Subject: Bare quadcopter frame for our survey and training fleet

We fly crop surveys and train pilots from field stations across the country, and we mend our own aircraft. Pilots break arms and legs every week. We need a bare carbon fibre quadcopter frame, without motors or electronics, in an X layout with 500 mm between opposite rotor axes. We expect to take 3,000 a year.

It has to carry what we already stock: 22-series motors with M3 holes on the 16 x 19 mm pattern, 12-inch propellers, and M3 flight controllers on a 30.5 mm square, stacked up to 25 mm high. The battery is 140 x 45 x 35 mm, weighs 0.5 kg and is held by 20 mm straps. Each motor has three leads about 4 mm thick, which must be shielded from the propellers.

Each motor pulls up to 20 N. Take-off mass is 2 kg and the bare frame may weigh 430 g at most. Motors must sit level within 1 degree and stay so. Landings reach 2 g on the battery, and a drifting landing can put 20 N sideways on one side of the landing gear.

We land on stubble and wet grass, so leave 100 mm free under the belly. The aircraft must stand on a 15 degree slope. It works outdoors from -10 to 40 °C. The bare frame, fully assembled, has to drop into a crate bay 430 mm square and 240 mm high.

A broken arm or leg must be changed at a field table with hand tools and ordinary metric fasteners, without glue.

The maker is a small plastics and sheet shop. It can pay for simple tooling but has no automated assembly, so everything goes together by hand.

**Design reasoning**

**1. What the numbers ask for**

- Rotor axes lie 250 mm from the centre, so neighbours are 250 × √2 = 353.6 mm apart. A 12-inch propeller (304.8 mm) leaves 49 mm between tips.
- Each tip passes 250 − 152 = 98 mm from the centre. The centre body should stay inside that.
- Flight load: 20 N up at each motor.
- Landing loads: 10 N on the battery carrier (0.5 kg at 2 g), and 20 N sideways on one skid.

**2. Rigid arms, because the crate allows them**

Folding arms would put a pivot and a catch where bending is greatest. With the crate's sides at 45 degrees to the arms, the frame measures 2 × (250/√2 + 17) = 388 mm, inside 430 mm. The arms stay rigid.

**3. Tubes for arms**

The arms are bought carbon tubes, 16 x 14 x 160 mm.

- Stress: the root sleeve ends 97 mm from the centre, so the bending there is 20 × 153 = 3,060 N·mm. A section modulus of 166 mm³ gives 18 MPa. At the cross hole, 4 mm further in, the net section sees about 24 MPa, or roughly 70 MPa at the hole's edge. Carbon tube carries that, since carbon-epoxy, in tube or sheet, breaks at several hundred MPa.
- Flat arms 20 mm wide would need 9.3 mm of thickness for the same stiffness. That is four times the section and about 140 g more per frame, which breaks the mass limit.
- A 12 x 10 tube is strong enough but 2.5 times as flexible.
- The 14 mm bore takes the three motor leads.

**4. Two thin plates carry the arm bending**

Clamping the arms to one plate would bend that plate. Two 1.5 mm plates, 30 mm apart, turn the moment into push and pull: 20 × 189 / 31.5 = 120 N in each plate, or 30 N per screw. The 30 mm bay also clears the 25 mm controller stack.

Each plate is a 124 mm disc with a lobe over each arm root, reaching 75.5 mm on top and 73.5 mm below. They are routed from carbon-epoxy twill sheet, using the shop's cutting data for phenolic laminate. At 6,000 of these plates a year, drilling and routing in one set-up needs no press tool.

**5. The root block**

- It is moulded in PA6-GF30. At 12,000 a year the mould pays, and aluminium would about double the weight.
- Four prongs take the plate screws in brass inserts. The leads come out between them into the bay. From there, four windows in the top plate and a 12 mm hole in the lower one lead on.
- The tube lies 28 mm deep in a sleeve. The sleeve leaves the wall as a whole ring with a 2 mm blend, and its slits start 2.5 mm out. Four screws close it.
- Weak spot: I estimate 25 to 36 MPa at the blend, against a fatigue strength of 35 to 40 MPa. At the worst end of both ranges no margin is left, so this has to be tested. An arm breaking in flight could drop the aircraft on someone, so the sleeve must be thicker at its blend, by an amount to be worked out for damp, warm nylon.

**6. Keeping the motors level**

- The rotor axis crosses the tube axis, so thrust does not roll the mount.
- Nylon clamps relax. A dog-point screw from below therefore enters a 2.4 mm cross hole at each end of the tube.
- The two holes lie in one plane. Setting pins through them bring the motor face near level, and a flat surface does the rest, since a 2.3 mm pin has about 1 degree of play at each end.
- The 1.9 mm dog has 0.25 mm each way, or 1.8 degrees, at each end of the tube. It stops the mount from rolling over or coming off; it does not hold the 1 degree. Since the clamps relax, the lock screws must fill the holes without play, as a cone point would. The holes then set the level in place of the flat surface, so how truly tube, block and mount must be drilled has to be worked out: 1 degree is only 8 × tan 1° = 0.14 mm at the tube's surface.
- The motor face has four slots that take M3 screws on circles of 16 to 20 mm.

**7. Legs that lean out**

- The leg roots sit 43 mm from the centre. With the centre of gravity taken at arm height, 192 mm, vertical legs would tip at atan(43/192) = 13 degrees, which fails the slope.
- Leaning 17 degrees puts the skids 94 mm out, and the frame tips at 26 degrees.
- Each leg is a 16 x 14 x 160 mm carbon tube. A 20 N side load at the middle of the skid gives 20 × 156 = 3,120 N·mm where it leaves the socket, or 19 MPa.
- The socket is a closed moulded ring with crush ribs and a cross bolt. Two webs inside the tube take the bolt's squeeze. I estimate 30 to 40 MPa in the socket at 20 N, still to be tested.
- Two moulded half shells join each leg to a 10 x 8 x 250 mm skid tube. Pegs in the leg's cross hole keep the skid's heading.
- Foam sleeves meet the ground, and soft TPE caps close the tube ends.

**8. The battery on its narrow side**

Standing on its 35 mm side, the pack fits between strap slots that are 36 mm apart. Its 45 mm height fits the 52 mm under the lower plate, and it slides out endways between the posts. The tray is 1.5 mm carbon sheet: 10 × 105 / 8 = 131 N·mm across 39 mm of plate gives 9 MPa. Outside each slot only 1.5 mm of plate remains, which is the tray's weak spot.

**9. Making**

- Plates and tray: drilled, routed and deburred.
- Root block: moulded with two slides, one for seat and slits and one for the prong gap. The prongs are hollowed by pockets 7.5 mm deep in the faces that meet the plates, cored like the insert holes. Windows through their sides would take two more slides and save no weight. With no hollows at all, the prongs would be solid nylon 7 mm thick, which shrinks into voids.
- Motor mount: moulded with one slide for seat and slits.
- Leg socket: moulded with two slides, then drilled for inserts in a jig.
- Tee shells: two-plate moulds. The outer one is tapped for the centre screw.
- Blocks, mounts, sockets and shells are all PA6-GF30.
- Foam sleeves: foamed round a mandrel. TPE caps: a two-plate mould, stripped off the core.
- Lock holes in blocks and mounts: tapped in a jig.
- Tray posts: turned from 6061-T6 aluminium and anodised red.
- Bought: carbon tubes cut to length, those for arms and legs also drilled, stainless ISO M3 screws and nuts, brass inserts.

**10. Assembly**

1. Press the inserts in hot.
2. Push each tube into its block and mount, pin the cross holes, level the motor face and tighten the clamps crosswise.
3. Draw the pins, then seat the lock screws. One seated in a slack sleeve would be driven into the tube by the clamp.
4. Screw the blocks, then the leg sockets, to the lower plate.
5. Close the tee shells over leg and skid, and push on the sleeves and caps.
6. Push in the legs and fit their cross bolts.
7. Fit the posts, the tray and last the top plate.

**11. Service**

To free an arm, disconnect its motor leads, back out its lock screw and slacken the clamp. The root sleeve stands outside the plates, so the block stays in place. Back the lock screw out again before any clamp is retightened. A leg comes off with one bolt.

**12. Check against the brief**

| Target | Verdict |
|---|---|
| 500 mm diagonal, 12-inch propellers | Met, 49 mm between tips |
| Motor and controller patterns, 25 mm stack | Met, 30 mm bay |
| Battery and 20 mm straps | Met, 25 mm slots; only 1 mm spare across the pack |
| Leads shielded | Met inside the arms; a few millimetres stay open beside the motor, and need a cover unless the buyer, still to be asked, can do without |
| Frame 430 g at most | Likely but not shown: specified at 380 g; my estimate by piece runs about 10 g higher, and the thicker root sleeve will add to it, so the changed frame must be weighed |
| 20 N per motor | Tubes and plates met; missed for the root block, which has no sure margin until its sleeve is thicker; it and the motor mount to be tested |
| Level within 1 degree, and staying so | Missed if a clamp slips, since the dogs allow 2 × 1.8 = 3.6 degrees; otherwise to be tested |
| 2 g on the battery | Met by working, 9 MPa; strap webs to be tested |
| 20 N sideways on landing | Tube met with the load at mid-skid; loads near a skid's end, which twist the leg, to be tested, as are tee, socket, and lower plate round the socket |
| 100 mm under the belly | Met, 120 mm under the tray's screw heads |
| 15 degree slope | Met, 26 degrees |
| Crate bay 430 x 430 x 240 mm | Met, 388 x 388 x 211 mm |
| Outdoors, -10 to 40 °C | To be tested, since damp softens nylon; screws and nuts are stainless, as blackened ones can rust |
| Field repair without glue | Met, with three hex keys, a nut driver and 2.3 mm setting pins, but not yet with ordinary fasteners throughout: M3 x 18 and M3 x 22 are less common lengths, and must give way to 20 and 25 mm, which fit the same seats; keep spare screws, since thread-lock patches wear |
| 3,000 a year with simple tooling | Met in choice of process; no mould needs more than two slides |

**13. Open points**

The model that follows does not have the thicker root sleeve, the lock screws without play or the common screw lengths yet. Release waits for all three, and for the tests and the buyer's answer still open in the table above.

design.py (build123d, millimetres) builds the pieces and their assembly, and ends with product, the parts list, where each made piece names the folder of its shop programs. Its other words: bodies: what moves as one, the first standing still; joins: how the copies of a body hold; joints: a tree, each at 0 in the pose drawn; after: joints that move first; holds_by: the pair that keeps a setting, or hand, or load; order: each copy with the way it comes from, and how far; show: about six seconds of the product at work; comes_out: pulls right out; carries: the load of its use; yearly: how many are made in a year; spec: the ratings, loads, sizes and flows of such a product; turn: leaves its place by turning.

FILE: design.py
"""Carbon-tube quadcopter frame with a 500 mm diagonal: a bare airframe, sold without motors or electrics."""
from math import cos, radians, sin, sqrt, tan

from build123d import *


# Airframe
ROTOR_R = 250
ARM_ANGLES = (0, 90, 180, 270)
LEG_HEADINGS = (-45, 135)  # the way the skids lie, midway between the arms
TUBE_D, TUBE_BORE = 16, 14
SEAT_D = 16.1  # the tubes slide into their sleeves and sockets
ARM_L, ARM_START = 160, 69
DRAFT, FINE_DRAFT, SHUT_DRAFT = 1, 0.6, 3
SIDES = (1, -1)

# Fasteners, all M3
THREAD_D, THREAD_PITCH, TAP_DRILL, CLEAR_D = 3, 0.5, 2.5, 3.4
NUT_AF, NUT_H = 5.5, 2.4
POCKET_AF, NUT_GRIP, RIB_W = 5.7, 5.3, 0.6  # three crush ribs in each pocket keep its nut
INSERT_D, LONG_INSERT_L, SHORT_INSERT_L = 4, 5.7, 4  # brass heat-set inserts: long in the prongs, short in ears and flanges
CLAMP_SCREW_L = 10
LOCK_SCREW_L, DOG_D, DOG_L, LOCK_KEY = 4, 1.9, 1, 1.5  # ISO 4028
BUTTON_D, BUTTON_H, BUTTON_RIM, BUTTON_CROWN_D, BUTTON_R, BUTTON_KEY = 5.7, 1.65, 0.25, 2.6, 3.2, 2  # ISO 7380
CAP_HEAD_D, CAP_HEAD_H, CAP_HEAD_KEY = 5.5, 3, 2.5  # ISO 4762

# Centre plates
PLATE_T, BAY_H, DISC_R = 1.5, 30, 62
FLARE_Y, NECK_X, NECK_Y = 20.5, 66, 14.5
TOP_LOBE, LOWER_LOBE = (75.5, 13), (73.5, 14)  # reach, half width
CORNER_R, BLEND_R = 1, 6
WINDOW_X, WINDOW_L, WINDOW_W = 51.5, 20, 10
TIE_X, TIE_D = 38, 2.2
CABLE_HOLE_D = 12
STACK_PITCH = 30.5  # the standard M3 square of flight controllers and distribution boards
BLOCK_SCREW_XS, BLOCK_SCREW_Y = (53, 68.5), 10.5

# Slit sleeves at both ends of an arm
SLIT_W = 0.9  # at its closed end; it widens by its draft
SLEEVE_R, BAND_R, BAND_L = 9.8, 10.1, 7.5
EAR_Y, EAR_OUT, EAR_W, EAR_TOP, EAR_R, EDGE_R = 12, 16.3, 7.8, 4.7, 3, 0.5
LEDGE_Y, LEDGE_BLEND = 10.4, 0.9
EAR_BLEND, BLEND_Y, BLEND_ANGLE, BLEND_INSET, SPOT_D = 1.5, 9.8, 42, 0.7, 5.9  # the blend from ears to sleeve, and its relief for a screw head
LOCK_BOSS_D, LOCK_BOSS_TOP = 6, 10.8
LOCK_HOLE_D = 2.4  # across the tube: the lock screw's dog enters from below, a setting pin from above
LEAD_IN = 0.4

# Root block, from its front face
ROOT_X, ROOT_L = 72, 25
ROOT_EARS = (11, 21)
ROOT_SLIT_END, ROOT_BLEND = 2.5, 2
ROOT_STOP = ARM_START - ROOT_X  # a shoulder in the collar
PRONG_W, PRONG_L = 7, 22.5
WALL_T, WALL_H, WAIST_T = 3, 10, 2.2
GAP_H, GAP_SLOPE, PRONG_TIP_R = 9, 3.5, 2  # the opening between upper and lower prongs
PRONG_POCKET_X, PRONG_POCKET_L, PRONG_POCKET_W = -11.25, 8, 3.8  # midway between the insert holes, and as deep
COLLAR_L = 7
BLOCK_HOLE = 7.5  # depth

# Motor mount, from the rotor axis
MOUNT_START, MOUNT_MOUTH = -49.5, -19
TUBE_STOP = ARM_START + ARM_L - ROTOR_R  # a shoulder in the sleeve
MOUNT_EARS = (-45, -29.5)
MOUNT_SLIT_END = -23.5
RIDGE_W, RIDGE_TOP, RIDGE_H, RIDGE_SLOPE = 8, 10.3, 4, 52
PADDLE_R, PADDLE_CORNER = 17, 60  # nose radius, and the angle at which the flanks meet it
PADDLE_TOP, PADDLE_UNDER, CHEEK_UNDER = 4, -2, -4.5
CHEEK_RAMP = (-14, -9)
CHEEK_START, CHEEK_Y, HEEL_Y = -23, 8.5, 10
WEB_T, RIM_T = 2.4, 1.6
SHAFT_HOLE_D = 10
MOTOR_PITCH, MOTOR_SLOT_W = (16, 20), 3.4  # takes the 16 x 19 M3 pattern of 22-series outrunners
CABLE_SLOT_L, MOUTH_D, MOUTH_BLEND = 5.2, 13.6, 3
SPOKE_W = 1.2
NOSE_WINDOW_R, SIDE_WINDOW_R, WINDOW_CORNER_R = 15, 10.8, 1.7
HEEL_WINDOW_X, HEEL_WINDOW = -10, (3.8, 8.6)
HOLLOW_START = -15  # the hollow under the web opens into the cable slot

# Landing gear
LEG_ANGLE, LEG_Y = 17, 43
LEG_L = 160  # 18 of it lie in the socket and 16.5 in the tee
FLANGE_W, FLANGE_T, FLANGE_PITCH = 35, 4.2, (28, 26)
SOCKET_R, SOCKET_L = 10.4, 21
SOCKET_STOP, LEG_GRIP = 3, 15.9  # a shoulder, and four crush ribs that take up the leg's play
WEB_SPAN, WEB_GAP, WEB_W, WEB_END = 13.8, 3.6, 2, 18  # two webs inside the tube bear the cross bolt's squeeze
BOLT_AT, BOLT_SEAT, BOLT_ROOM, BOLT_HOLE_D = 14, 9.5, 8.2, 3.2
SPLIT = 0.3  # each shell of a tee stops this far short of the axis, so the screws squeeze the tubes
TEE_L, TEE_R, TEE_H, TEE_FLAT = 40, 7.2, 27.5, 14
TEE_STOP = 11
PEG_D, PEG_H = 3.1, 1.2  # one in each shell enters the leg and keeps the skid's heading
TEE_EAR_H, TEE_EAR_R, TEE_BLEND, NUT_SEAT = 10, 2, 2.5, 2.9
TEE_EAR_AT = TEE_H - TEE_EAR_H / 2
TEE_SCREW_AT, TEE_BOSS_D, TEE_BOSS_TOP, TEE_SINK_D, TEE_SINK_Z = 7.8, 6.4, 10, 5, 7.8
SKID_D, SKID_BORE, SKID_L = 10, 8, 250
FOAM_D, FOAM_L, FOAM_BORE = 19, 98, 9
GROOVES, GROOVE_PITCH, GROOVE_W, GROOVE_D, GROOVE_EDGE = 5, 16.8, 2.5, 15, 1
CAP_D, CAP_L, CAP_GRIP, CAP_BORE, CAP_END, CAP_EDGE = 12.2, 12, 7, 9.4, 2, 0.8
BEAD_AT, BEAD_R, BEAD_BORE = 3.5, 0.6, 9  # a ring inside the cap that grips the skid

# Battery tray
POST_D, POST_L, POST_PITCH = 5, 52, (105, 55)
POST_THREAD, POST_HOLE, POST_EDGE = 8, 10, 0.2
TRAY_W, TRAY_WAIST_L, TRAY_L = 45, 82, 108
TRAY_EAR_R, TRAY_EAR_FLANK = 3.3, 35
STRAP_PITCH, STRAP_L, STRAP_W = (55, 39), 25, 3

# Heights
LEG_SPAN = SOCKET_STOP + LEG_L + TEE_STOP
Z_UNDER = FOAM_D / 2 + LEG_SPAN * cos(radians(LEG_ANGLE))
Z_BAY = Z_UNDER + PLATE_T
Z_ARM = Z_BAY + BAY_H / 2
Z_TOP = Z_BAY + BAY_H
Z_TRAY = Z_UNDER - POST_L - PLATE_T

FROM_BASE, FROM_TOP = (Align.CENTER, Align.CENTER, Align.MIN), (Align.CENTER, Align.CENTER, Align.MAX)
SPLIT_PLANE = Plane.XY.offset(SPLIT)


def corners(pitch):
    """The four corners of a centred rectangle."""
    return [(i * pitch[0] / 2, j * pitch[1] / 2) for i in SIDES for j in SIDES]


def turned(points, angles):
    """Copies of points, turned about the origin by each angle."""
    return [tuple(Vector(*p).rotate(Axis.Z, a))[:2] for a in angles for p in points]


def both_sides(half):
    """An outline from its half on the +y side."""
    return [*half, *((x, -y) for x, y in reversed(half))]


BLOCK_SCREWS = [(x, s * BLOCK_SCREW_Y) for x in BLOCK_SCREW_XS for s in SIDES]
BLOCK_HOLES = turned(BLOCK_SCREWS, ARM_ANGLES)
SOCKET_HOLES = turned([(x, LEG_Y + y) for x, y in corners(FLANGE_PITCH)], LEG_HEADINGS)
POST_HOLES = turned(corners(POST_PITCH), LEG_HEADINGS[:1])
STACK_HOLES = turned(corners((STACK_PITCH, STACK_PITCH)), LEG_HEADINGS[:1])
TIE_HOLES = turned([(TIE_X, 0)], ARM_ANGLES)


def ear_screws(ears):
    return [(x, s * EAR_Y) for x in ears for s in SIDES]


# ---------------------------------------------------------------- plates

def lobed_outline(lobe):
    """A disc with a lobe over each root block."""
    flare = (sqrt(DISC_R**2 - FLARE_Y**2), FLARE_Y)
    with BuildSketch() as outline:
        Circle(DISC_R)
        with PolarLocations(0, len(ARM_ANGLES)):
            Polygon(*both_sides([lobe, (NECK_X, NECK_Y), flare, (0, FLARE_Y)]), align=None)
        reach = lambda v: Vector(v).length
        fillet([v for v in outline.vertices() if reach(v) > lobe[0]], CORNER_R)
        fillet([v for v in outline.vertices() if reach(v) < lobe[0] - 2 * CORNER_R and min(abs(v.X), abs(v.Y)) > 1], BLEND_R)
    return outline.sketch


def make_top_plate():
    with BuildPart() as plate:
        with BuildSketch():
            add(lobed_outline(TOP_LOBE))
            with PolarLocations(WINDOW_X, len(ARM_ANGLES)):
                RectangleRounded(WINDOW_L, WINDOW_W, CORNER_R, mode=Mode.SUBTRACT)
        extrude(amount=PLATE_T)
        with Locations(*BLOCK_HOLES):
            Hole(CLEAR_D / 2)
        with Locations(*TIE_HOLES):
            Hole(TIE_D / 2)
    return plate.part


def make_lower_plate():
    with BuildPart() as plate:
        extrude(lobed_outline(LOWER_LOBE), PLATE_T)
        Hole(CABLE_HOLE_D / 2)
        with Locations(*BLOCK_HOLES, *SOCKET_HOLES, *POST_HOLES, *STACK_HOLES):
            Hole(CLEAR_D / 2)
    return plate.part


def make_battery_plate():
    post_x, post_y = POST_PITCH[0] / 2, POST_PITCH[1] / 2
    with BuildPart() as plate:
        with BuildSketch() as outline:
            with BuildLine():
                ear = CenterArc((post_x, post_y), TRAY_EAR_R, 90 + TRAY_EAR_FLANK, -180)
                Polyline((0, TRAY_W / 2), (TRAY_WAIST_L / 2, TRAY_W / 2), ear @ 0)
                Polyline(ear @ 1, (TRAY_L / 2, post_y - 2 * TRAY_EAR_R), (TRAY_L / 2, 0), (0, 0), (0, TRAY_W / 2))
            make_face()
            mirror(about=Plane.XZ)
            mirror(about=Plane.YZ)
            fillet([v for v in outline.vertices() if 1 < abs(v.Y) < post_y and abs(v.X) > 1], 2 * CORNER_R)
            with Locations(*corners(STRAP_PITCH)):
                SlotOverall(STRAP_L, STRAP_W, mode=Mode.SUBTRACT)
        extrude(amount=PLATE_T)
        with Locations(*corners(POST_PITCH)):
            Hole(CLEAR_D / 2)
    return plate.part


# ---------------------------------------------------------------- tubes and posts

def tube(outside, bore, length):
    with BuildPart() as stock:
        with BuildSketch():
            Circle(outside / 2)
            Circle(bore / 2, mode=Mode.SUBTRACT)
        extrude(amount=length)
    return stock.part


LOCK_HOLES_AT = (ROOT_X + ROOT_EARS[1] - ARM_START, ROTOR_R + MOUNT_EARS[0] - ARM_START)  # alike from both ends
BOLT_HOLE_AT = BOLT_AT - SOCKET_STOP  # from either end, so that the leg fits either way up
PEG_AT = TEE_STOP + BOLT_HOLE_AT


def make_arm_tube():
    with BuildPart() as arm:
        add(tube(TUBE_D, TUBE_BORE, ARM_L))
        with BuildSketch(Plane.YZ), Locations(*((0, z) for z in LOCK_HOLES_AT)):
            Circle(LOCK_HOLE_D / 2)  # both in one plane, which sets the motor face level
        extrude(amount=TUBE_D, both=True, mode=Mode.SUBTRACT)
    return arm.part


def make_leg_tube():
    with BuildPart() as leg:
        add(tube(TUBE_D, TUBE_BORE, LEG_L))
        for plane, z in ((Plane.YZ, BOLT_HOLE_AT), (Plane.XZ, LEG_L - BOLT_HOLE_AT)):  # for the cross bolt and the tee's pegs
            with BuildSketch(plane), Locations((0, z)):
                Circle(BOLT_HOLE_D / 2)
            extrude(amount=TUBE_D, both=True, mode=Mode.SUBTRACT)
    return leg.part


def make_skid_tube():
    return tube(SKID_D, SKID_BORE, SKID_L)


def make_tray_post():
    with BuildPart() as post:
        Cylinder(POST_D / 2, POST_L, align=FROM_BASE)
        chamfer(post.edges().filter_by(GeomType.CIRCLE), POST_EDGE)
        for end in (Plane.XY.offset(POST_L), Plane((0, 0, 0), z_dir=(0, 0, -1))):
            with Locations(end):
                CounterBoreHole(TAP_DRILL / 2, THREAD_D / 2, POST_THREAD, POST_HOLE)
    return post.part


# ---------------------------------------------------------------- slit sleeves

def tube_seat(stop, mouth, d, past=1):
    """The room of a tube along X from x = stop, with a lead-in where it enters at x = mouth; it runs on past the mouth."""
    out, r = (1 if mouth > stop else -1), d / 2
    with BuildPart() as seat:
        with BuildSketch():
            Polygon((stop, 0), (mouth + out * past, 0), (mouth + out * past, r + LEAD_IN), (mouth, r + LEAD_IN),
                    (mouth - out * LEAD_IN, r), (stop, r), align=None)
        revolve(axis=Axis.X)
    return seat.part


def ear_bar(places, width, corner_r, base=0):
    """Clamp ears on both sides of a tube along X, with a ledge from one pair to the next."""
    with BuildPart() as bar:
        with BuildSketch(Plane.XY.offset(base)) as plan:
            with Locations(*((x, 0) for x in places)):
                RectangleRounded(width, 2 * EAR_OUT, corner_r)
            if len(places) > 1:
                with Locations((sum(places) / 2, 0)):
                    Rectangle(places[1] - places[0], 2 * LEDGE_Y)
                fillet(plan.vertices().filter_by_position(Axis.Y, -EAR_Y, EAR_Y), LEDGE_BLEND)
        extrude(amount=EAR_TOP - base)
        draft(bar.faces() - bar.faces().filter_by(Plane.XY), Plane.XY.offset(base), DRAFT)
        fillet(bar.edges().group_by(Axis.Z)[-1], EDGE_R)
        # a blend carries the ears into the sleeve; it is cut back for the screw heads
        with BuildSketch(Plane.YZ.offset(places[0] - width / 2 + BLEND_INSET)):
            with BuildLine():
                toe = CenterArc((BLEND_Y, EAR_TOP + EAR_BLEND), EAR_BLEND, -90, -BLEND_ANGLE)
                heel = toe @ 1 + (toe % 1) * 2 * EAR_BLEND
                Polyline(toe @ 1, heel, (0, heel.Y), (0, EAR_TOP - 1), (BLEND_Y, EAR_TOP - 1), toe @ 0)
            make_face()
            mirror(about=Plane.YZ)
        extrude(amount=places[-1] - places[0] + width - 2 * BLEND_INSET)
        with Locations(*((x, y, EAR_TOP) for x, y in ear_screws(places))):
            Cylinder(SPOT_D / 2, EAR_TOP, align=FROM_BASE, mode=Mode.SUBTRACT)
    return bar.part


def half_sleeve(start, end, ears, band_at, lock_x, end_draft, hole_d, ridge=False):
    """The outside of a tube clamp on one side of the parting."""
    with BuildPart() as half:
        with BuildSketch():
            with Locations((start, 0)):
                Rectangle(end - start, SLEEVE_R, align=Align.MIN)
            with Locations((band_at, 0)):
                Rectangle(BAND_L, BAND_R, align=Align.MIN)
        revolve(axis=Axis.X)
        if ridge:
            with BuildSketch(Plane.YZ.offset(start)), Locations((0, RIDGE_TOP)):
                Trapezoid(RIDGE_W + 2 * RIDGE_H / tan(radians(RIDGE_SLOPE)), RIDGE_H, RIDGE_SLOPE, align=(Align.CENTER, Align.MAX))
            extrude(amount=end - start)
        with BuildSketch(), Locations(((start + end) / 2, 0)):
            Rectangle(end - start, 2 * EAR_OUT)
        extrude(amount=LOCK_BOSS_TOP, taper=end_draft, mode=Mode.INTERSECT)
        if not ridge:
            with BuildSketch(Plane.XY.offset(LOCK_BOSS_TOP)), Locations((lock_x, 0)):
                Circle(LOCK_BOSS_D / 2)
            extrude(amount=-EAR_TOP, taper=-SHUT_DRAFT)
        add(ear_bar(ears, EAR_W, EAR_R))
        with Locations(*ear_screws(ears)):
            Hole(hole_d / 2, EAR_TOP)
    return half.part


def sleeve(start, end, ears, band_at, lock_x, tapped, end_draft=DRAFT, ridge=False):
    """A tube clamp along X, still without its bore and slits; its inserts and its lock screw lie underneath."""
    with BuildPart() as clamp:
        add(half_sleeve(start, end, ears, band_at, lock_x, end_draft, CLEAR_D, ridge))
        add(half_sleeve(start, end, ears, band_at, lock_x, end_draft, INSERT_D), rotation=(180, 0, 0))
        with Locations((lock_x, 0)):
            Hole(TAP_DRILL / 2, 2 * LOCK_BOSS_TOP)
            if tapped:
                Cylinder(THREAD_D / 2, LOCK_BOSS_TOP, align=FROM_TOP, mode=Mode.SUBTRACT)
    return clamp.part


def slits(closed_end, open_end, reach=EAR_OUT + 1):
    """Both slits of a sleeve, round at their closed end."""
    way, length = (1 if open_end > closed_end else -1), abs(open_end - closed_end)
    with BuildPart() as cut:
        with BuildSketch(Plane.XZ) as profile:
            Polygon(*both_sides([(closed_end, SLIT_W / 2), (open_end, SLIT_W / 2 + length * tan(radians(FINE_DRAFT)))])[::-way], align=None)
            fillet(profile.vertices().group_by(Axis.X)[0 if way > 0 else -1], LEAD_IN)
        extrude(amount=reach, both=True)
    return cut.part


def root_seat(past=1):
    return tube_seat(ROOT_STOP, ROOT_L, SEAT_D, past)


def prong_gap(reach=PRONG_L + 1):
    """The tapered opening between upper and lower prongs."""
    with BuildPart() as gap:
        with BuildSketch(Plane.XZ) as profile:
            tip = (-PRONG_L, GAP_H / 2 + (PRONG_L - WAIST_T) * tan(radians(GAP_SLOPE)))
            top = tip[1] + PRONG_TIP_R + 1
            Polygon(*both_sides([(-WAIST_T, GAP_H / 2), tip, (-PRONG_L, top), (-reach, top)]), align=None)
            fillet([v for v in profile.vertices() if v.X < -PRONG_L / 2 and abs(v.Y) < top - 1], PRONG_TIP_R)
        extrude(amount=EAR_OUT, both=True)
    return gap.part


def prong_pockets(side, reach=BLOCK_HOLE + 1):
    """The pockets of the two prongs that meet one plate, open toward that plate."""
    pocket_floor = Plane((0, 0, side * (BAY_H / 2 - BLOCK_HOLE)), (1, 0, 0), (0, 0, side))
    with BuildPart() as pockets:
        with BuildSketch(pocket_floor), Locations(*((PRONG_POCKET_X, s * BLOCK_SCREW_Y) for s in SIDES)):
            SlotOverall(PRONG_POCKET_L, PRONG_POCKET_W)
        extrude(amount=reach, taper=-DRAFT)
    return pockets.part


def collar_bore(reach=COLLAR_L):
    """The way of the motor leads, from the tube's end into the bay."""
    with BuildPart() as bore:
        with BuildSketch(Plane.YZ.offset(ROOT_STOP)):
            Circle(TUBE_BORE / 2)
        extrude(amount=-reach, taper=-FINE_DRAFT)
    return bore.part


def root_blend():
    """The fillet from the sleeve into the front wall."""
    wall = -WALL_H * tan(radians(DRAFT))
    toe, rim = wall + ROOT_BLEND, SLEEVE_R + ROOT_BLEND
    with BuildPart() as blend:
        with BuildSketch():
            with BuildLine():
                Polyline((wall, rim), (wall, TUBE_D / 2), (toe, TUBE_D / 2), (toe, SLEEVE_R))
                RadiusArc((toe, SLEEVE_R), (wall, rim), ROOT_BLEND)
            make_face()
        revolve(axis=Axis.X)
        Box(2 * ROOT_L, 2 * EAR_OUT, 2 * WALL_H, mode=Mode.INTERSECT)
    return blend.part


def make_root_block(tapped=True):
    with BuildPart() as block:
        # prongs and front wall, drafted both ways from the middle
        with BuildSketch() as prongs:
            with Locations(*((-PRONG_L / 2, s * BLOCK_SCREW_Y) for s in SIDES)):
                Rectangle(PRONG_L, PRONG_W)
            fillet(prongs.vertices().group_by(Axis.X)[0], PRONG_W / 2 - EDGE_R)
            fillet([v for v in prongs.vertices().group_by(Axis.X)[-1] if abs(v.Y) > BLOCK_SCREW_Y], CORNER_R)
        extrude(amount=BAY_H / 2, taper=FINE_DRAFT)
        with BuildSketch(), Locations((-WALL_T / 2, 0)):
            Rectangle(WALL_T, 2 * BLOCK_SCREW_Y)
        extrude(amount=WALL_H, taper=FINE_DRAFT)
        mirror(about=Plane.XY)
        add(prong_gap(), mode=Mode.SUBTRACT)
        for side in SIDES:
            add(prong_pockets(side), mode=Mode.SUBTRACT)
        # collar round the tube's inner end
        with BuildSketch(Plane.YZ.offset(-WAIST_T)):
            Circle(SLEEVE_R)
        extrude(amount=WAIST_T - COLLAR_L, taper=DRAFT)
        # the sleeve grows out of the wall as a whole ring, and is slit beyond its blend
        add(sleeve(-1, ROOT_L, ROOT_EARS, ROOT_L - BAND_L, ROOT_EARS[1], tapped))
        add(root_blend())
        add(root_seat(), mode=Mode.SUBTRACT)
        add(collar_bore(), mode=Mode.SUBTRACT)
        add(slits(ROOT_SLIT_END, ROOT_L + 1), mode=Mode.SUBTRACT)
        # cored holes for the inserts of both plates
        for side in SIDES:
            with Locations(Plane((-ROOT_X, 0, side * BAY_H / 2), (1, 0, 0), (0, 0, side))), Locations(*BLOCK_SCREWS):
                Hole(INSERT_D / 2, BLOCK_HOLE)
    return block.part


# ---------------------------------------------------------------- motor mount

def mount_seat(past=1):
    return tube_seat(TUBE_STOP, MOUNT_START, SEAT_D, past)


def mount_mouth():
    """The way of the motor leads into the tube."""
    with BuildPart() as mouth:
        with BuildSketch(Plane.YZ.offset(TUBE_STOP - 1)):
            Circle(MOUTH_D / 2)
        extrude(amount=MOUNT_MOUTH - TUBE_STOP + 2)
    return mouth.part


def paddle_outline():
    corner = (PADDLE_R * cos(radians(PADDLE_CORNER)), PADDLE_R * sin(radians(PADDLE_CORNER)))
    with BuildSketch() as outline:
        with BuildLine():
            flanks = both_sides([corner, (MOUNT_MOUTH, HEEL_Y), (CHEEK_START, CHEEK_Y)])
            Polyline(*flanks)
            ThreePointArc(flanks[0], (PADDLE_R, 0), flanks[-1])
        make_face()
        fillet(outline.vertices().group_by(Axis.X)[-1], 2 * CORNER_R)
    return outline.sketch


def paddle_hollow():
    """The room under the paddle's web, inside its rim."""
    with BuildPart() as hollow:
        with BuildSketch(Plane.XY.offset(PADDLE_TOP - WEB_T)):
            add(paddle_outline())
            offset(amount=-RIM_T)
            with Locations((HOLLOW_START, 0)):
                Rectangle(4 * PADDLE_R, 4 * PADDLE_R, align=(Align.MIN, Align.CENTER), mode=Mode.INTERSECT)
        extrude(amount=2 * CHEEK_UNDER, taper=-DRAFT)
    return hollow.part


def paddle_windows():
    """Shaft hole, motor screw slots and the lightening windows between them."""
    slot_r, slot_l = sum(MOTOR_PITCH) / 4, (MOTOR_PITCH[1] - MOTOR_PITCH[0]) / 2
    with BuildSketch() as windows:
        Circle(NOSE_WINDOW_R)
        Polygon((0, 0), (PADDLE_R, -PADDLE_R), (PADDLE_R, PADDLE_R), align=None, mode=Mode.INTERSECT)
        Circle(SIDE_WINDOW_R)
        Polygon((0, 0), (-PADDLE_R, PADDLE_R), (-PADDLE_R, -PADDLE_R), align=None, mode=Mode.SUBTRACT)
        Circle(SHAFT_HOLE_D / 2 + SPOKE_W, mode=Mode.SUBTRACT)
        with PolarLocations(PADDLE_R / 2, 4, start_angle=45):
            Rectangle(PADDLE_R, MOTOR_SLOT_W + 2 * SPOKE_W, mode=Mode.SUBTRACT)
        fillet(windows.vertices(), WINDOW_CORNER_R)
        with Locations((HEEL_WINDOW_X, 0)):
            RectangleRounded(*HEEL_WINDOW, WINDOW_CORNER_R)
        Circle(SHAFT_HOLE_D / 2)
        with PolarLocations(slot_r, 4, start_angle=45):
            SlotCenterToCenter(slot_l, MOTOR_SLOT_W)
    return windows.sketch


def mouth_blend():
    """The sleeve's wall runs out into the paddle on both sides of the mouth."""
    heel, toe = (MOUNT_MOUTH - 1, PADDLE_TOP + MOUTH_BLEND + 1), (MOUNT_MOUTH + MOUTH_BLEND, PADDLE_TOP)
    with BuildPart() as blend:
        with BuildSketch(Plane.XZ):
            with BuildLine():
                RadiusArc(heel, toe, -2 * MOUTH_BLEND)
                Polyline(toe, (toe[0], PADDLE_TOP - 1), (heel[0], PADDLE_TOP - 1), heel)
            make_face()
        extrude(amount=SLEEVE_R, both=True)
        with Locations((MOUNT_MOUTH, 0)):
            Cylinder(SLEEVE_R, 4 * MOUTH_BLEND, rotation=(90, 90, 0), mode=Mode.INTERSECT)
    return blend.part


def make_motor_mount(tapped=True):
    with BuildPart() as mount:
        # paddle, drafted both ways from the parting, with deeper cheeks at its heel
        with BuildSketch() as plan:
            add(paddle_outline())
        extrude(amount=PADDLE_TOP, taper=DRAFT)
        extrude(plan.sketch, amount=CHEEK_UNDER, taper=DRAFT)
        with BuildSketch(Plane.XZ):
            Polygon((CHEEK_RAMP[0], CHEEK_UNDER), (2 * PADDLE_R, CHEEK_UNDER), (2 * PADDLE_R, PADDLE_UNDER),
                    (CHEEK_RAMP[1], PADDLE_UNDER), align=None)
        extrude(amount=PADDLE_R, both=True, mode=Mode.SUBTRACT)
        add(paddle_hollow(), mode=Mode.SUBTRACT)
        extrude(paddle_windows(), amount=PADDLE_TOP, mode=Mode.SUBTRACT)
        # the sleeve is slit to just beyond its ears; the tube stops at a shoulder
        add(sleeve(MOUNT_START, MOUNT_MOUTH, MOUNT_EARS, MOUNT_START, MOUNT_EARS[0], tapped, SHUT_DRAFT, ridge=True))
        add(mouth_blend())
        add(mount_seat(), mode=Mode.SUBTRACT)
        add(mount_mouth(), mode=Mode.SUBTRACT)
        add(slits(MOUNT_SLIT_END, MOUNT_START - 1), mode=Mode.SUBTRACT)
        # way for the motor leads
        with BuildSketch() as slot, Locations((MOUNT_MOUTH, 0)):
            Rectangle(CABLE_SLOT_L, TUBE_BORE, align=(Align.MIN, Align.CENTER))
        for side in SIDES:
            extrude(slot.sketch, amount=side * RIDGE_TOP, taper=-SHUT_DRAFT, mode=Mode.SUBTRACT)
    return mount.part


# ---------------------------------------------------------------- landing gear

LEG_LEAN = Rot(LEG_ANGLE, 0, 0)


def crush_rib(length):
    """A rib along Z with its crest at x = 0, and a lead-in at its top."""
    with BuildPart() as rib:
        with BuildSketch(Plane.XZ):
            Polygon((0, 0), (LEAD_IN, 0), (LEAD_IN, length), (0, length - 2 * LEAD_IN), align=None)
        extrude(amount=RIB_W / 2, both=True)
    return rib.part


def socket_webs():
    """Two webs that span the socket's shoulder and reach into the leg tube on both sides of the cross bolt."""
    places = [(0, s * (WEB_GAP + WEB_W) / 2) for s in SIDES]
    with BuildPart() as webs:
        with BuildSketch(Plane.XY.offset(-SOCKET_STOP)), Locations(*places):
            SlotOverall(WEB_SPAN - 2 * LEAD_IN, WEB_W)
        extrude(amount=SOCKET_STOP - WEB_END, taper=FINE_DRAFT)
        with BuildSketch(Plane.XZ):
            Polygon((0, 0), (WEB_SPAN / 2, 0), (WEB_SPAN / 2, 2 * LEAD_IN - WEB_END), (WEB_SPAN / 2 - 2 * LEAD_IN, -WEB_END), (0, -WEB_END), align=None)
        revolve(axis=Axis.Z, mode=Mode.INTERSECT)
        with BuildSketch(Plane.XY.offset(-SOCKET_STOP)), Locations(*places):
            Rectangle(SEAT_D, WEB_W + 2 * LEAD_IN)
        extrude(amount=2 * SOCKET_STOP, taper=-FINE_DRAFT)
    return webs.part


def socket_bore():
    """The leg tube's seat with its shoulder and lead-in, along the leg."""
    with BuildPart() as bore:
        with BuildSketch(Plane.XZ):
            Polygon((0, SOCKET_R), (TUBE_BORE / 2 - LEAD_IN, SOCKET_R), (TUBE_BORE / 2, -SOCKET_STOP), (SEAT_D / 2, -SOCKET_STOP),
                    (SEAT_D / 2, LEAD_IN - SOCKET_L), (SEAT_D / 2 + LEAD_IN, -SOCKET_L), (0, -SOCKET_L), align=None)
        revolve(axis=Axis.Z)
    return LEG_LEAN * bore.part


def make_leg_socket(drilled=True):
    bolt = (LEG_LEAN * Pos(0, 0, -BOLT_AT)).position
    with BuildPart() as socket:
        # inclined barrel
        with Locations(LEG_LEAN * Pos(0, 0, -SOCKET_L)):
            Cylinder(SOCKET_R, 2 * SOCKET_L, align=FROM_BASE)
        split(bisect_by=Plane.XY, keep=Keep.BOTTOM)
        # flange, drafted both ways from the middle
        with BuildPart() as flange:
            with BuildSketch(Plane.YZ):
                edge, lean = FLANGE_W / 2, 2 * FLANGE_T * tan(radians(LEG_ANGLE))  # the inner edge leans with the leg and takes the gate
                Polygon((-edge, -FLANGE_T), (edge, -FLANGE_T), (edge, FLANGE_T), (-edge - lean, FLANGE_T), align=None)
            extrude(amount=FLANGE_W / 2, both=True, taper=FINE_DRAFT)
            fillet([e for e in flange.edges() if abs(e.center().X) > edge - 1 and abs(e.center().Y) > edge - 1], CORNER_R)
            split(bisect_by=Plane.XY, keep=Keep.BOTTOM)
        add(socket_bore(), mode=Mode.SUBTRACT)
        # webs and crush ribs in the seat
        with Locations(LEG_LEAN):
            add(socket_webs())
            with Locations((0, 0, -SOCKET_STOP)), PolarLocations(LEG_GRIP / 2, 4, start_angle=45):
                add(crush_rib(SOCKET_L - SOCKET_STOP - 2 * LEAD_IN), rotation=(180, 0, 0))
        split(bisect_by=Plane.XY, keep=Keep.BOTTOM)
        if drilled:
            with Locations(*corners(FLANGE_PITCH)):
                Hole(INSERT_D / 2, 2 * FLANGE_T)
        # flat seats for the cross bolt's head and nut, with room for a nut driver
        for side in SIDES:
            with BuildSketch(Plane((side * BOLT_SEAT, bolt.Y, bolt.Z), (0, 1, 0), (side, 0, 0))):
                Circle(BOLT_ROOM / 2)
            extrude(amount=NUT_H, taper=-DRAFT, mode=Mode.SUBTRACT)
        with Locations(Plane.YZ.shift_origin(bolt)):
            Hole(CLEAR_D / 2, FLANGE_W)
    return socket.part


def tee_room():
    """The seats of skid (along X) and leg (along Y), and the hollow between them."""
    with BuildPart() as room:
        with BuildSketch():
            Polygon((0, 0), (SKID_D / 2 - 1, 0), (TUBE_BORE / 2, TEE_SCREW_AT), (TUBE_BORE / 2, TEE_STOP), (TUBE_D / 2, TEE_STOP),
                    (TUBE_D / 2, TEE_H - LEAD_IN), (TUBE_D / 2 + LEAD_IN, TEE_H), (TUBE_D / 2 + LEAD_IN, TEE_H + 1), (0, TEE_H + 1), align=None)
        revolve(axis=Axis.Y)
        with BuildSketch(SPLIT_PLANE.offset(-1)):
            SlotCenterToCenter(2 * TEE_SCREW_AT, 2 * THREAD_D, rotation=90)  # screw boss
        extrude(amount=TEE_BOSS_TOP, taper=-DRAFT, mode=Mode.SUBTRACT)
        with BuildPart(mode=Mode.SUBTRACT) as peg:
            with Locations((0, PEG_AT, TUBE_D / 2 - PEG_H)):
                Cylinder(PEG_D / 2, 2 * PEG_H, align=FROM_BASE)
            chamfer(peg.edges().sort_by(Axis.Z)[0], LEAD_IN)
        for side in SIDES:
            add(tube_seat(-1, TEE_L / 2, SKID_D), rotation=(0, 0, 90 - side * 90))
    return room.part


def tee_shell():
    """What both halves of a skid tee share."""
    with BuildPart() as shell:
        # leg barrel, blended into the skid sleeve
        with BuildSketch(Plane.XZ.offset(-TEE_H)):
            Circle(SLEEVE_R)
        extrude(amount=2 * TEE_H)
        Cylinder(TEE_R, TEE_L, rotation=(90, 90, 0))
        fillet(shell.edges().filter_by(GeomType.BSPLINE), TEE_BLEND)
        # its foot is flattened until it runs into the sleeve
        with BuildSketch(Plane.YZ):
            with BuildLine():
                heel = CenterArc((0, 0), TEE_R, 90 + TEE_FLAT, 180 - 2 * TEE_FLAT)
                Polyline(heel @ 1, heel @ 1 + (heel % 1) * 2 * TEE_H, heel @ 0 - (heel % 0) * 2 * TEE_H, heel @ 0)
            make_face()
        extrude(amount=TEE_L, both=True, mode=Mode.INTERSECT)
        with BuildSketch(SPLIT_PLANE):
            Rectangle(TEE_L, 2 * TEE_H)
        extrude(amount=TEE_BOSS_TOP, taper=DRAFT, mode=Mode.INTERSECT)
        add(ear_bar([TEE_EAR_AT], TEE_EAR_H, TEE_EAR_R, SPLIT), rotation=(0, 0, 90))
        with Locations(*((s * EAR_Y, TEE_EAR_AT) for s in SIDES)):
            Hole(CLEAR_D / 2, 2 * EAR_TOP)
    return shell.part


def nut_pocket():
    """The room of a nut that is pressed into an ear, with its corners along Y."""
    with BuildPart() as pocket:
        with BuildSketch(Plane.XY.offset(NUT_SEAT)):
            RegularPolygon(POCKET_AF / 2, 6, major_radius=False, rotation=30)
        extrude(amount=EAR_TOP, taper=-DRAFT)
        with Locations((0, 0, NUT_SEAT)), PolarLocations(NUT_GRIP / 2, 3):
            add(crush_rib(EAR_TOP - NUT_SEAT), mode=Mode.SUBTRACT)
    return pocket.part


def make_outer_tee_shell(tapped=True):
    with BuildPart() as shell:
        add(tee_shell())
        add(tee_room(), mode=Mode.SUBTRACT)
        with Locations(*((s * EAR_Y, TEE_EAR_AT) for s in SIDES)):
            add(nut_pocket(), mode=Mode.SUBTRACT)
        with Locations((0, TEE_SCREW_AT, TEE_BOSS_TOP)):
            CounterBoreHole((THREAD_D if tapped else TAP_DRILL) / 2, TEE_SINK_D / 2, TEE_BOSS_TOP - TEE_SINK_Z)
    return shell.part


def make_inner_tee_shell():
    with BuildPart() as shell:
        add(tee_shell())
        with BuildSketch(Plane.XY.offset(TEE_BOSS_TOP)), Locations((0, TEE_SCREW_AT)):
            Circle(TEE_BOSS_D / 2)
        extrude(amount=-EAR_TOP, taper=-SHUT_DRAFT)
        add(tee_room(), mode=Mode.SUBTRACT)
        with Locations((0, TEE_SCREW_AT, TEE_BOSS_TOP)):
            Hole(CLEAR_D / 2)
    return shell.part


GROOVE_ZS = [FOAM_L / 2 + (k - (GROOVES - 1) / 2) * GROOVE_PITCH for k in range(GROOVES)]


def make_skid_sleeve():
    with BuildPart() as sleeve:
        with BuildSketch(Plane.XZ) as section:
            with Locations((FOAM_BORE / 2, 0)):
                Rectangle((FOAM_D - FOAM_BORE) / 2, FOAM_L, align=Align.MIN)
            with Locations(*((GROOVE_D / 2, z) for z in GROOVE_ZS)):
                Rectangle(FOAM_D, GROOVE_W, align=(Align.MIN, Align.CENTER), mode=Mode.SUBTRACT)
            fillet(section.vertices().group_by(Axis.X)[-1], GROOVE_EDGE)
        revolve(axis=Axis.Z)
    return sleeve.part


def make_skid_cap():
    with BuildPart() as cap:
        with BuildSketch():
            Circle(CAP_D / 2)
        extrude(amount=CAP_L, taper=DRAFT)
        fillet(cap.edges().sort_by(Axis.Z)[-1], CAP_EDGE)
        Cylinder(CAP_BORE / 2, CAP_GRIP, align=FROM_BASE, mode=Mode.SUBTRACT)
        Cylinder(SKID_BORE / 2, CAP_L - CAP_END, align=FROM_BASE, mode=Mode.SUBTRACT)  # air cushion
        chamfer(cap.edges().group_by(Axis.Z)[0].sort_by(SortBy.RADIUS)[0], LEAD_IN)
        with Locations((0, 0, BEAD_AT)):
            Torus(BEAD_BORE / 2 + BEAD_R, BEAD_R)
    return cap.part


# ---------------------------------------------------------------- bought fasteners

def button_screw(length):
    """ISO 7380 M3."""
    with BuildPart() as screw:
        with BuildSketch(Plane.XZ):
            with BuildLine():
                crown, rim = (BUTTON_CROWN_D / 2, BUTTON_H), (BUTTON_D / 2, BUTTON_RIM)
                Polyline(crown, (0, BUTTON_H), (0, -length), (THREAD_D / 2, -length), (THREAD_D / 2, 0), (BUTTON_D / 2, 0), rim)
                RadiusArc(rim, crown, -BUTTON_R)
            make_face()
        revolve(axis=Axis.Z)
        with BuildSketch(Plane.XY.offset(BUTTON_H)):
            RegularPolygon(BUTTON_KEY / 2, 6, major_radius=False)
        extrude(amount=-BUTTON_KEY / 2, mode=Mode.SUBTRACT)
    return screw.part


def make_plate_screw():
    return button_screw(8)


def make_post_screw():
    return button_screw(8)


def make_clamp_screw():
    return button_screw(CLAMP_SCREW_L)


def make_tee_screw():
    return button_screw(18)


def cap_screw(length):
    """ISO 4762 M3."""
    with BuildPart() as screw:
        Cylinder(CAP_HEAD_D / 2, CAP_HEAD_H, align=FROM_BASE)
        Cylinder(THREAD_D / 2, length, align=FROM_TOP)
        with BuildSketch(Plane.XY.offset(CAP_HEAD_H)):
            RegularPolygon(CAP_HEAD_KEY / 2, 6, major_radius=False)
        extrude(amount=-CAP_HEAD_H / 2, mode=Mode.SUBTRACT)
    return screw.part


def make_flange_screw():
    return cap_screw(8)


def make_leg_bolt():
    return cap_screw(22)


def make_nut():
    """ISO 4032 M3."""
    with BuildPart() as nut:
        with BuildSketch():
            RegularPolygon(NUT_AF / 2, 6, major_radius=False)
            Circle(THREAD_D / 2, mode=Mode.SUBTRACT)
        extrude(amount=NUT_H)
    return nut.part


def make_lock_screw():
    """ISO 4028 M3, with its origin at the shoulder and its dog toward -Z."""
    with BuildPart() as screw:
        Cylinder(THREAD_D / 2, LOCK_SCREW_L - DOG_L, align=FROM_BASE)
        Cylinder(DOG_D / 2, DOG_L, align=FROM_TOP)
        chamfer(screw.edges().sort_by(Axis.Z)[0], DOG_L / 5)
        with BuildSketch(Plane.XY.offset(LOCK_SCREW_L - DOG_L)):
            RegularPolygon(LOCK_KEY / 2, 6, major_radius=False)
        extrude(amount=-LOCK_KEY, mode=Mode.SUBTRACT)
    return screw.part


def insert(length):
    """Brass heat-set insert M3, at the size of its hole."""
    with BuildPart() as bush:
        with BuildSketch():
            Circle(INSERT_D / 2)
            Circle(THREAD_D / 2, mode=Mode.SUBTRACT)
        extrude(amount=-length)
    return bush.part


def make_long_insert():
    return insert(LONG_INSERT_L)


def make_short_insert():
    return insert(SHORT_INSERT_L)

# ---------------------------------------------------------------- assembly

OVER = Rot(180, 0, 0)
ALONG_X = Rot(0, 90, 0)
ARMS = [Pos(0, 0, Z_ARM) * Rot(0, 0, a) for a in ARM_ANGLES]
ROOTS = [arm * Pos(ROOT_X, 0, 0) for arm in ARMS]
ROTORS = [arm * Pos(ROTOR_R, 0, 0) for arm in ARMS]
LOCKS = [place * Pos(x, 0, -TUBE_D / 2) * OVER for places, x in ((ROOTS, ROOT_EARS[1]), (ROTORS, MOUNT_EARS[0])) for place in places]
SOCKETS = [Rot(0, 0, a) * Pos(0, LEG_Y, Z_UNDER) for a in LEG_HEADINGS]
BOLTS = [socket * Pos((LEG_LEAN * Pos(0, 0, -BOLT_AT)).position) for socket in SOCKETS]
FEET = [socket * LEG_LEAN * Pos(0, 0, -LEG_SPAN) for socket in SOCKETS]
INNER_TEES = [foot * Rot(90, 0, 0) for foot in FEET]
OUTER_TEES = [foot * Rot(0, 0, 180) * Rot(90, 0, 0) for foot in FEET]
SKID_ENDS = [foot * Rot(0, side * 90, 0) for foot in FEET for side in SIDES]

if __name__ == "__main__":
    top_plate, lower_plate, battery_plate = make_top_plate(), make_lower_plate(), make_battery_plate()
    root_block, arm_tube, motor_mount, tray_post = make_root_block(), make_arm_tube(), make_motor_mount(), make_tray_post()
    leg_socket, leg_tube, skid_tube = make_leg_socket(), make_leg_tube(), make_skid_tube()
    outer_tee_shell, inner_tee_shell = make_outer_tee_shell(), make_inner_tee_shell()
    skid_sleeve, skid_cap = make_skid_sleeve(), make_skid_cap()
    plate_screw, clamp_screw, tee_screw = make_plate_screw(), make_clamp_screw(), make_tee_screw()
    post_screw, flange_screw, leg_bolt, nut = make_post_screw(), make_flange_screw(), make_leg_bolt(), make_nut()
    lock_screw, long_insert, short_insert = make_lock_screw(), make_long_insert(), make_short_insert()
    assembly = Compound(children=[
        Pos(0, 0, Z_UNDER) * lower_plate,  # Lower plate-1
        Pos(0, 0, Z_TOP) * top_plate,  # Top plate-1
        Pos(0, 0, Z_TRAY) * Rot(0, 0, LEG_HEADINGS[0]) * battery_plate,  # Battery plate-1
        *[Pos(x, y, Z_UNDER - POST_L) * tray_post for x, y in POST_HOLES],  # Tray post
        *[root * root_block for root in ROOTS],  # Root block
        *[arm * Pos(ARM_START, 0, 0) * ALONG_X * arm_tube for arm in ARMS],  # Arm tube
        *[rotor * motor_mount for rotor in ROTORS],  # Motor mount
        *[socket * leg_socket for socket in SOCKETS],  # Leg socket
        *[socket * LEG_LEAN * Pos(0, 0, -SOCKET_STOP) * OVER * leg_tube for socket in SOCKETS],  # Leg tube
        *[tee * outer_tee_shell for tee in OUTER_TEES],  # Outer tee shell
        *[tee * inner_tee_shell for tee in INNER_TEES],  # Inner tee shell
        *[foot * Pos(-SKID_L / 2, 0, 0) * ALONG_X * skid_tube for foot in FEET],  # Skid tube
        *[end * Pos(0, 0, TEE_L / 2) * skid_sleeve for end in SKID_ENDS],  # Skid sleeve
        *[end * Pos(0, 0, SKID_L / 2 - CAP_GRIP) * skid_cap for end in SKID_ENDS],  # Skid cap
        *[Pos(x, y, Z_TOP + PLATE_T) * plate_screw for x, y in BLOCK_HOLES],  # Plate screw with thread lock
        *[Pos(x, y, Z_UNDER) * OVER * plate_screw for x, y in BLOCK_HOLES],  # Plate screw with thread lock
        *[Pos(x, y, Z_BAY) * post_screw for x, y in POST_HOLES],  # Post screw with thread lock
        *[Pos(x, y, Z_TRAY) * OVER * post_screw for x, y in POST_HOLES],  # Post screw with thread lock
        *[Pos(x, y, Z_BAY) * flange_screw for x, y in SOCKET_HOLES],  # Flange screw with thread lock
        *[root * Pos(x, y, EAR_TOP) * clamp_screw for root in ROOTS for x, y in ear_screws(ROOT_EARS)],  # Clamp screw with thread lock
        *[rotor * Pos(x, y, EAR_TOP) * clamp_screw for rotor in ROTORS for x, y in ear_screws(MOUNT_EARS)],  # Clamp screw with thread lock
        *[tee * Pos(s * EAR_Y, TEE_EAR_AT, EAR_TOP) * clamp_screw for tee in INNER_TEES for s in SIDES],  # Clamp screw with thread lock
        *[tee * Pos(0, TEE_SCREW_AT, TEE_BOSS_TOP) * tee_screw for tee in INNER_TEES],  # Tee screw
        *[bolt * Pos(BOLT_SEAT, 0, 0) * ALONG_X * leg_bolt for bolt in BOLTS],  # Leg bolt with thread lock
        *[tee * Pos(s * EAR_Y, TEE_EAR_AT, NUT_SEAT) * Rot(0, 0, 90) * nut for tee in OUTER_TEES for s in SIDES],  # Nut
        *[bolt * Pos(-BOLT_SEAT, 0, 0) * Rot(0, -90, 0) * Rot(0, 0, 90) * nut for bolt in BOLTS],  # Nut
        *[lock * lock_screw for lock in LOCKS],  # Lock screw with thread lock
        *[Pos(x, y, Z_TOP) * long_insert for x, y in BLOCK_HOLES],  # Long insert
        *[Pos(x, y, Z_BAY) * OVER * long_insert for x, y in BLOCK_HOLES],  # Long insert
        *[root * Pos(x, y, -EAR_TOP) * OVER * short_insert for root in ROOTS for x, y in ear_screws(ROOT_EARS)],  # Short insert
        *[rotor * Pos(x, y, -EAR_TOP) * OVER * short_insert for rotor in ROTORS for x, y in ear_screws(MOUNT_EARS)],  # Short insert
        *[Pos(x, y, Z_UNDER) * short_insert for x, y in SOCKET_HOLES],  # Short insert
    ])


# Screws that go into metal, and the lock screws, carry a dry thread-lock patch.
# Tightening, N m: plate, post and flange screws 0.5; leg bolts and tee screws 0.3; clamp screws 0.15; lock screws 0.05, until they seat.
# Each arm clamp is tightened first, over a setting pin; its lock screw goes in last, and is backed out before the clamp is retightened.
PLATE_SCREW, CLAMP_SCREW, LOCK_SCREW, POST_SCREW, FLANGE_SCREW, LEG_BOLT = (
    f"{name} with thread lock" for name in ("Plate screw", "Clamp screw", "Lock screw", "Post screw", "Flange screw", "Leg bolt"))


def copies(name, first, count):
    return [f"{name}-{first + k}" for k in range(count)]


def way(place, x, y, z):
    """A direction of a placed frame, in the product's frame."""
    return [round(v, 6) for v in (place * Pos(x, y, z)).position - place.position]


def put(names, direction=None, travel=15):
    step = {"put": [names] if isinstance(names, str) else names}
    return {**step, "from": direction, "travel": travel} if direction else step


UP, DOWN = [0, 0, 1], [0, 0, -1]


def arm_steps(k):
    n, outward = k + 1, way(ARMS[k], 1, 0, 0)
    return [
        {"group": f"mount {n}", "steps": [
            put(f"Motor mount-{n}"),
            put(copies("Short insert", 17 + 4 * k, 4), DOWN)]},
        {"group": f"arm {n}", "steps": [
            put(f"Root block-{n}"),
            put(copies("Long insert", 1 + 4 * k, 4), UP),
            put(copies("Long insert", 17 + 4 * k, 4), DOWN),
            put(copies("Short insert", 1 + 4 * k, 4), DOWN),
            put(f"Arm tube-{n}", outward, 40),
            put(f"@mount {n}", outward, 40),
            put([*copies(CLAMP_SCREW, 1 + 4 * k, 4), *copies(CLAMP_SCREW, 17 + 4 * k, 4)], UP),
            put([f"{LOCK_SCREW}-{n}", f"{LOCK_SCREW}-{4 + n}"], DOWN)]},
        put(f"@arm {n}", UP, 40),
        put(copies(PLATE_SCREW, 17 + 4 * k, 4), DOWN)]


def leg_steps(k):
    n, inward, outward = k + 1, way(INNER_TEES[k], 0, 0, 1), way(OUTER_TEES[k], 0, 0, 1)
    fore, aft = way(FEET[k], 1, 0, 0), way(FEET[k], -1, 0, 0)
    return [
        {"group": f"socket {n}", "steps": [
            put(f"Leg socket-{n}"),
            put(copies("Short insert", 33 + 4 * k, 4), UP)]},
        put(f"@socket {n}", DOWN, 30),
        put(copies(FLANGE_SCREW, 1 + 4 * k, 4), UP),
        {"group": f"leg {n}", "steps": [
            put(f"Outer tee shell-{n}"),
            put(copies("Nut", 1 + 2 * k, 2), outward),
            put([f"Skid tube-{n}", f"Leg tube-{n}"], inward, 25),
            put(f"Inner tee shell-{n}", inward, 25),
            put([*copies(CLAMP_SCREW, 33 + 2 * k, 2), f"Tee screw-{n}"], inward, 22),
            put(f"Skid sleeve-{2 * n - 1}", fore, 110),
            put(f"Skid sleeve-{2 * n}", aft, 110),
            put(f"Skid cap-{2 * n - 1}", fore),
            put(f"Skid cap-{2 * n}", aft)]},
        put(f"@leg {n}", way(FEET[k], 0, 0, -1), 25),
        put(f"{LEG_BOLT}-{n}", fore, 28),
        put(f"Nut-{4 + n}", aft)]


def made(name, material, finish, **more):
    return {name: {"folder": name.lower().replace(" ", "_"), "material": material, "finish": finish, **more}}


def carbon_tube(outside, bore, length, grams, more=""):
    return {"bought": f"roll-wrapped carbon fibre tube {outside} x {bore} x {length}{more}", "material": "carbon fibre", "finish": CARBON_LOOK, "grams": grams}


def screw_joint(name, k, place, engaged):
    """A screw of a motor mount, which comes out along its own axis once it has left so much thread."""
    return {"name": name, "type": "screw", "on": f"paddle {k + 1}", "moves": name, "at": list(place.position), "axis": way(place, 0, 0, 1),
            "pitch": THREAD_PITCH, "range": [0, round(360 * engaged / THREAD_PITCH)], "comes_out": True}


SHEET = "carbon-epoxy twill sheet"  # what the three plates are ordered in
LAMINATE = "phenolic laminate"  # the shop's nearest grade to that carbon sheet, for its cutting data
NYLON = "PA6-GF30"
CARBON_LOOK = "#38383b plastic"  # bare matt twill
NYLON_LOOK = "#232326 plastic"
PADDLE_JOINTS = [f"paddle {n} setting" for n in (1, 2, 3, 4)]
LOCK_JOINTS = [f"paddle {n} lock screw" for n in (1, 2, 3, 4)]
CLAMP_JOINTS = [[f"paddle {n} clamp screw {j}" for j in (1, 2, 3, 4)] for n in (1, 2, 3, 4)]
RELEASED = [{LOCK_JOINTS[k]: 900, **dict.fromkeys(CLAMP_JOINTS[k], 180)} for k in range(4)]  # degrees: the dog is out of the tube, the clamp is slack
THRUST, PACK_WEIGHT, TAKE_OFF_WEIGHT = 20, 10, 20  # N: on each motor face, a 0.5 kg pack at 2 g, a 2 kg aircraft on its skids

# No supply, boards or cables come with the frame: the tubes, the plates' windows and the cable hole are their ways.
product = {
    "name": "Carbon-tube quadcopter frame, 500 mm, without motors",
    "yearly": 3000,
    "pieces": {
        **made("Top plate", LAMINATE, CARBON_LOOK),
        **made("Lower plate", LAMINATE, CARBON_LOOK),
        **made("Battery plate", LAMINATE, CARBON_LOOK),
        **made("Root block", NYLON, NYLON_LOOK),
        **made("Motor mount", NYLON, NYLON_LOOK),
        **made("Leg socket", NYLON, NYLON_LOOK),
        **made("Outer tee shell", NYLON, NYLON_LOOK),
        **made("Inner tee shell", NYLON, NYLON_LOOK),
        **made("Skid sleeve", "foam", "black foam"),
        **made("Skid cap", "TPE", "#303034 plastic"),
        **made("Tray post", "aluminium 6061-T6", "#d8202c anodised"),
        # stock tube, which its maker supplies cut to length and drilled
        "Arm tube": carbon_tube(TUBE_D, TUBE_BORE, ARM_L, 11.7, f", two {LOCK_HOLE_D} mm cross holes in line"),
        "Leg tube": carbon_tube(TUBE_D, TUBE_BORE, LEG_L, 11.6, f", two {BOLT_HOLE_D} mm cross holes at right angles"),
        "Skid tube": carbon_tube(SKID_D, SKID_BORE, SKID_L, 11),
        PLATE_SCREW: {"bought": "ISO7380 M3x8", "finish": "stainless steel"},
        "Tee screw": {"bought": "ISO7380 M3x18", "finish": "stainless steel"},
        CLAMP_SCREW: {"bought": "ISO7380 M3x10", "finish": "stainless steel"},
        POST_SCREW: {"bought": "ISO7380 M3x8", "finish": "stainless steel"},
        FLANGE_SCREW: {"bought": "ISO4762 M3x8", "finish": "stainless steel"},
        LEG_BOLT: {"bought": "ISO4762 M3x22", "finish": "stainless steel"},
        LOCK_SCREW: {"bought": "dog-point set screw ISO 4028 M3x4", "material": "stainless steel", "finish": "stainless steel", "grams": 0.15,
                     "threads": [{"male": True, "d": THREAD_D, "pitch": THREAD_PITCH, "from": [0, 0, LOCK_SCREW_L - DOG_L], "to": [0, 0, 0]}]},
        "Nut": {"bought": "ISO4032 M3", "finish": "stainless steel"},
        "Long insert": {"bought": f"INSERT M3x{LONG_INSERT_L}", "finish": "brass"},
        "Short insert": {"bought": f"INSERT M3x{SHORT_INSERT_L}", "finish": "brass"},
    },
    "bodies": {
        "frame": [],
        **{f"paddle {k + 1}": [f"Motor mount-{k + 1}", *copies("Short insert", 17 + 4 * k, 4)] for k in range(4)},
        **{LOCK_JOINTS[k]: [f"{LOCK_SCREW}-{5 + k}"] for k in range(4)},
        **{CLAMP_JOINTS[k][j]: [f"{CLAMP_SCREW}-{17 + 4 * k + j}"] for k in range(4) for j in range(4)},
    },
    "joins": [
        *([f"Arm tube-{n}", f"Root block-{n}", "clamp"] for n in (1, 2, 3, 4)),  # four screws draw the slit sleeve onto it
        *([f"Leg tube-{n}", f"Leg socket-{n}", "press"] for n in (1, 2)),  # on the crush ribs; the cross bolt pins it
        *([f"Nut-{n}", f"Outer tee shell-{(n + 1) // 2}", "press"] for n in (1, 2, 3, 4)),  # between crush ribs
        # inserts are pressed in hot
        *([bush, f"Root block-{k + 1}", "press"] for first in (1, 17) for k in range(4) for bush in copies("Long insert", first + 4 * k, 4)),
        *([bush, f"{piece}-{k + 1}", "press"] for piece, count, first in (("Root block", 4, 1), ("Motor mount", 4, 17), ("Leg socket", 2, 33))
          for k in range(count) for bush in copies("Short insert", first + 4 * k, 4)),
        *([f"{piece}-{n}", f"Inner tee shell-{n}", "clamp"] for n in (1, 2) for piece in ("Leg tube", "Skid tube")),  # between both shells
        # sleeves and caps are stretched on by hand, and are drawn at their free sizes
        *([f"{piece}-{n}", f"Skid tube-{(n + 1) // 2}", "press"] for n in (1, 2, 3, 4) for piece in ("Skid sleeve", "Skid cap")),
    ],
    # The kit has no drive, and in flight nothing in it moves. A motor mount comes off its arm for a motor's leads or a repair,
    # once its lock screw is backed out of the tube and its four clamp screws are slack.
    "joints": [
        *({"name": PADDLE_JOINTS[k], "type": "turn-slide", "on": "frame", "moves": f"paddle {k + 1}", "at": list((ROTORS[k] * Pos(TUBE_STOP, 0, 0)).position),
           "axis": way(ARMS[k], 1, 0, 0), "range": {"slide": [0, TUBE_STOP - MOUNT_START], "turn": [-180, 180]}, "comes_out": True,
           "after": RELEASED[k], "holds_by": [f"Motor mount-{k + 1}", f"Arm tube-{k + 1}"]} for k in range(4)),
        *(screw_joint(LOCK_JOINTS[k], k, LOCKS[4 + k], LOCK_BOSS_TOP - TUBE_D / 2) for k in range(4)),
        *(screw_joint(name, k, ROTORS[k] * Pos(x, y, EAR_TOP), CLAMP_SCREW_L - 2 * EAR_TOP + SHORT_INSERT_L) for k in range(4) for name, (x, y) in zip(CLAMP_JOINTS[k], ear_screws(MOUNT_EARS))),
    ],
    "order": [
        put("Lower plate-1"),
        *(step for k in range(4) for step in arm_steps(k)),
        *(step for k in range(2) for step in leg_steps(k)),
        put(copies("Tray post", 1, 4), DOWN),
        put(copies(POST_SCREW, 1, 4), UP),
        put("Battery plate-1", DOWN),
        put(copies(POST_SCREW, 5, 4), DOWN),
        put("Top plate-1", UP),
        put(copies(PLATE_SCREW, 1, 16), UP),
    ],
    "show": [
        {"move": {name: angle for screws in RELEASED for name, angle in screws.items()}, "seconds": 1},
        {"move": {f"{name}.slide": 18 for name in PADDLE_JOINTS}, "seconds": 1},
        {"move": {f"{name}.turn": 20 for name in PADDLE_JOINTS}, "seconds": 0.8},
        {"move": {f"{name}.turn": 0 for name in PADDLE_JOINTS}, "seconds": 0.8},
        {"move": {f"{name}.slide": 0 for name in PADDLE_JOINTS}, "seconds": 1},
        {"move": {name: 0 for screws in CLAMP_JOINTS for name in screws}, "seconds": 0.6},
        {"move": {name: 0 for name in LOCK_JOINTS}, "seconds": 0.8},
    ],
    "carries": [{"on": ["Battery plate-1"], "newtons": PACK_WEIGHT}, {"on": ["Top plate-1"], "newtons": TAKE_OFF_WEIGHT}],
    "spec": {"grams": 380, "use": "outdoor",
             "loads": [{"on": f"Motor mount-{k + 1}", "newtons": THRUST, "way": UP, "at": list((ROTORS[k] * Pos(0, 0, PADDLE_TOP)).position)} for k in range(4)]},
}
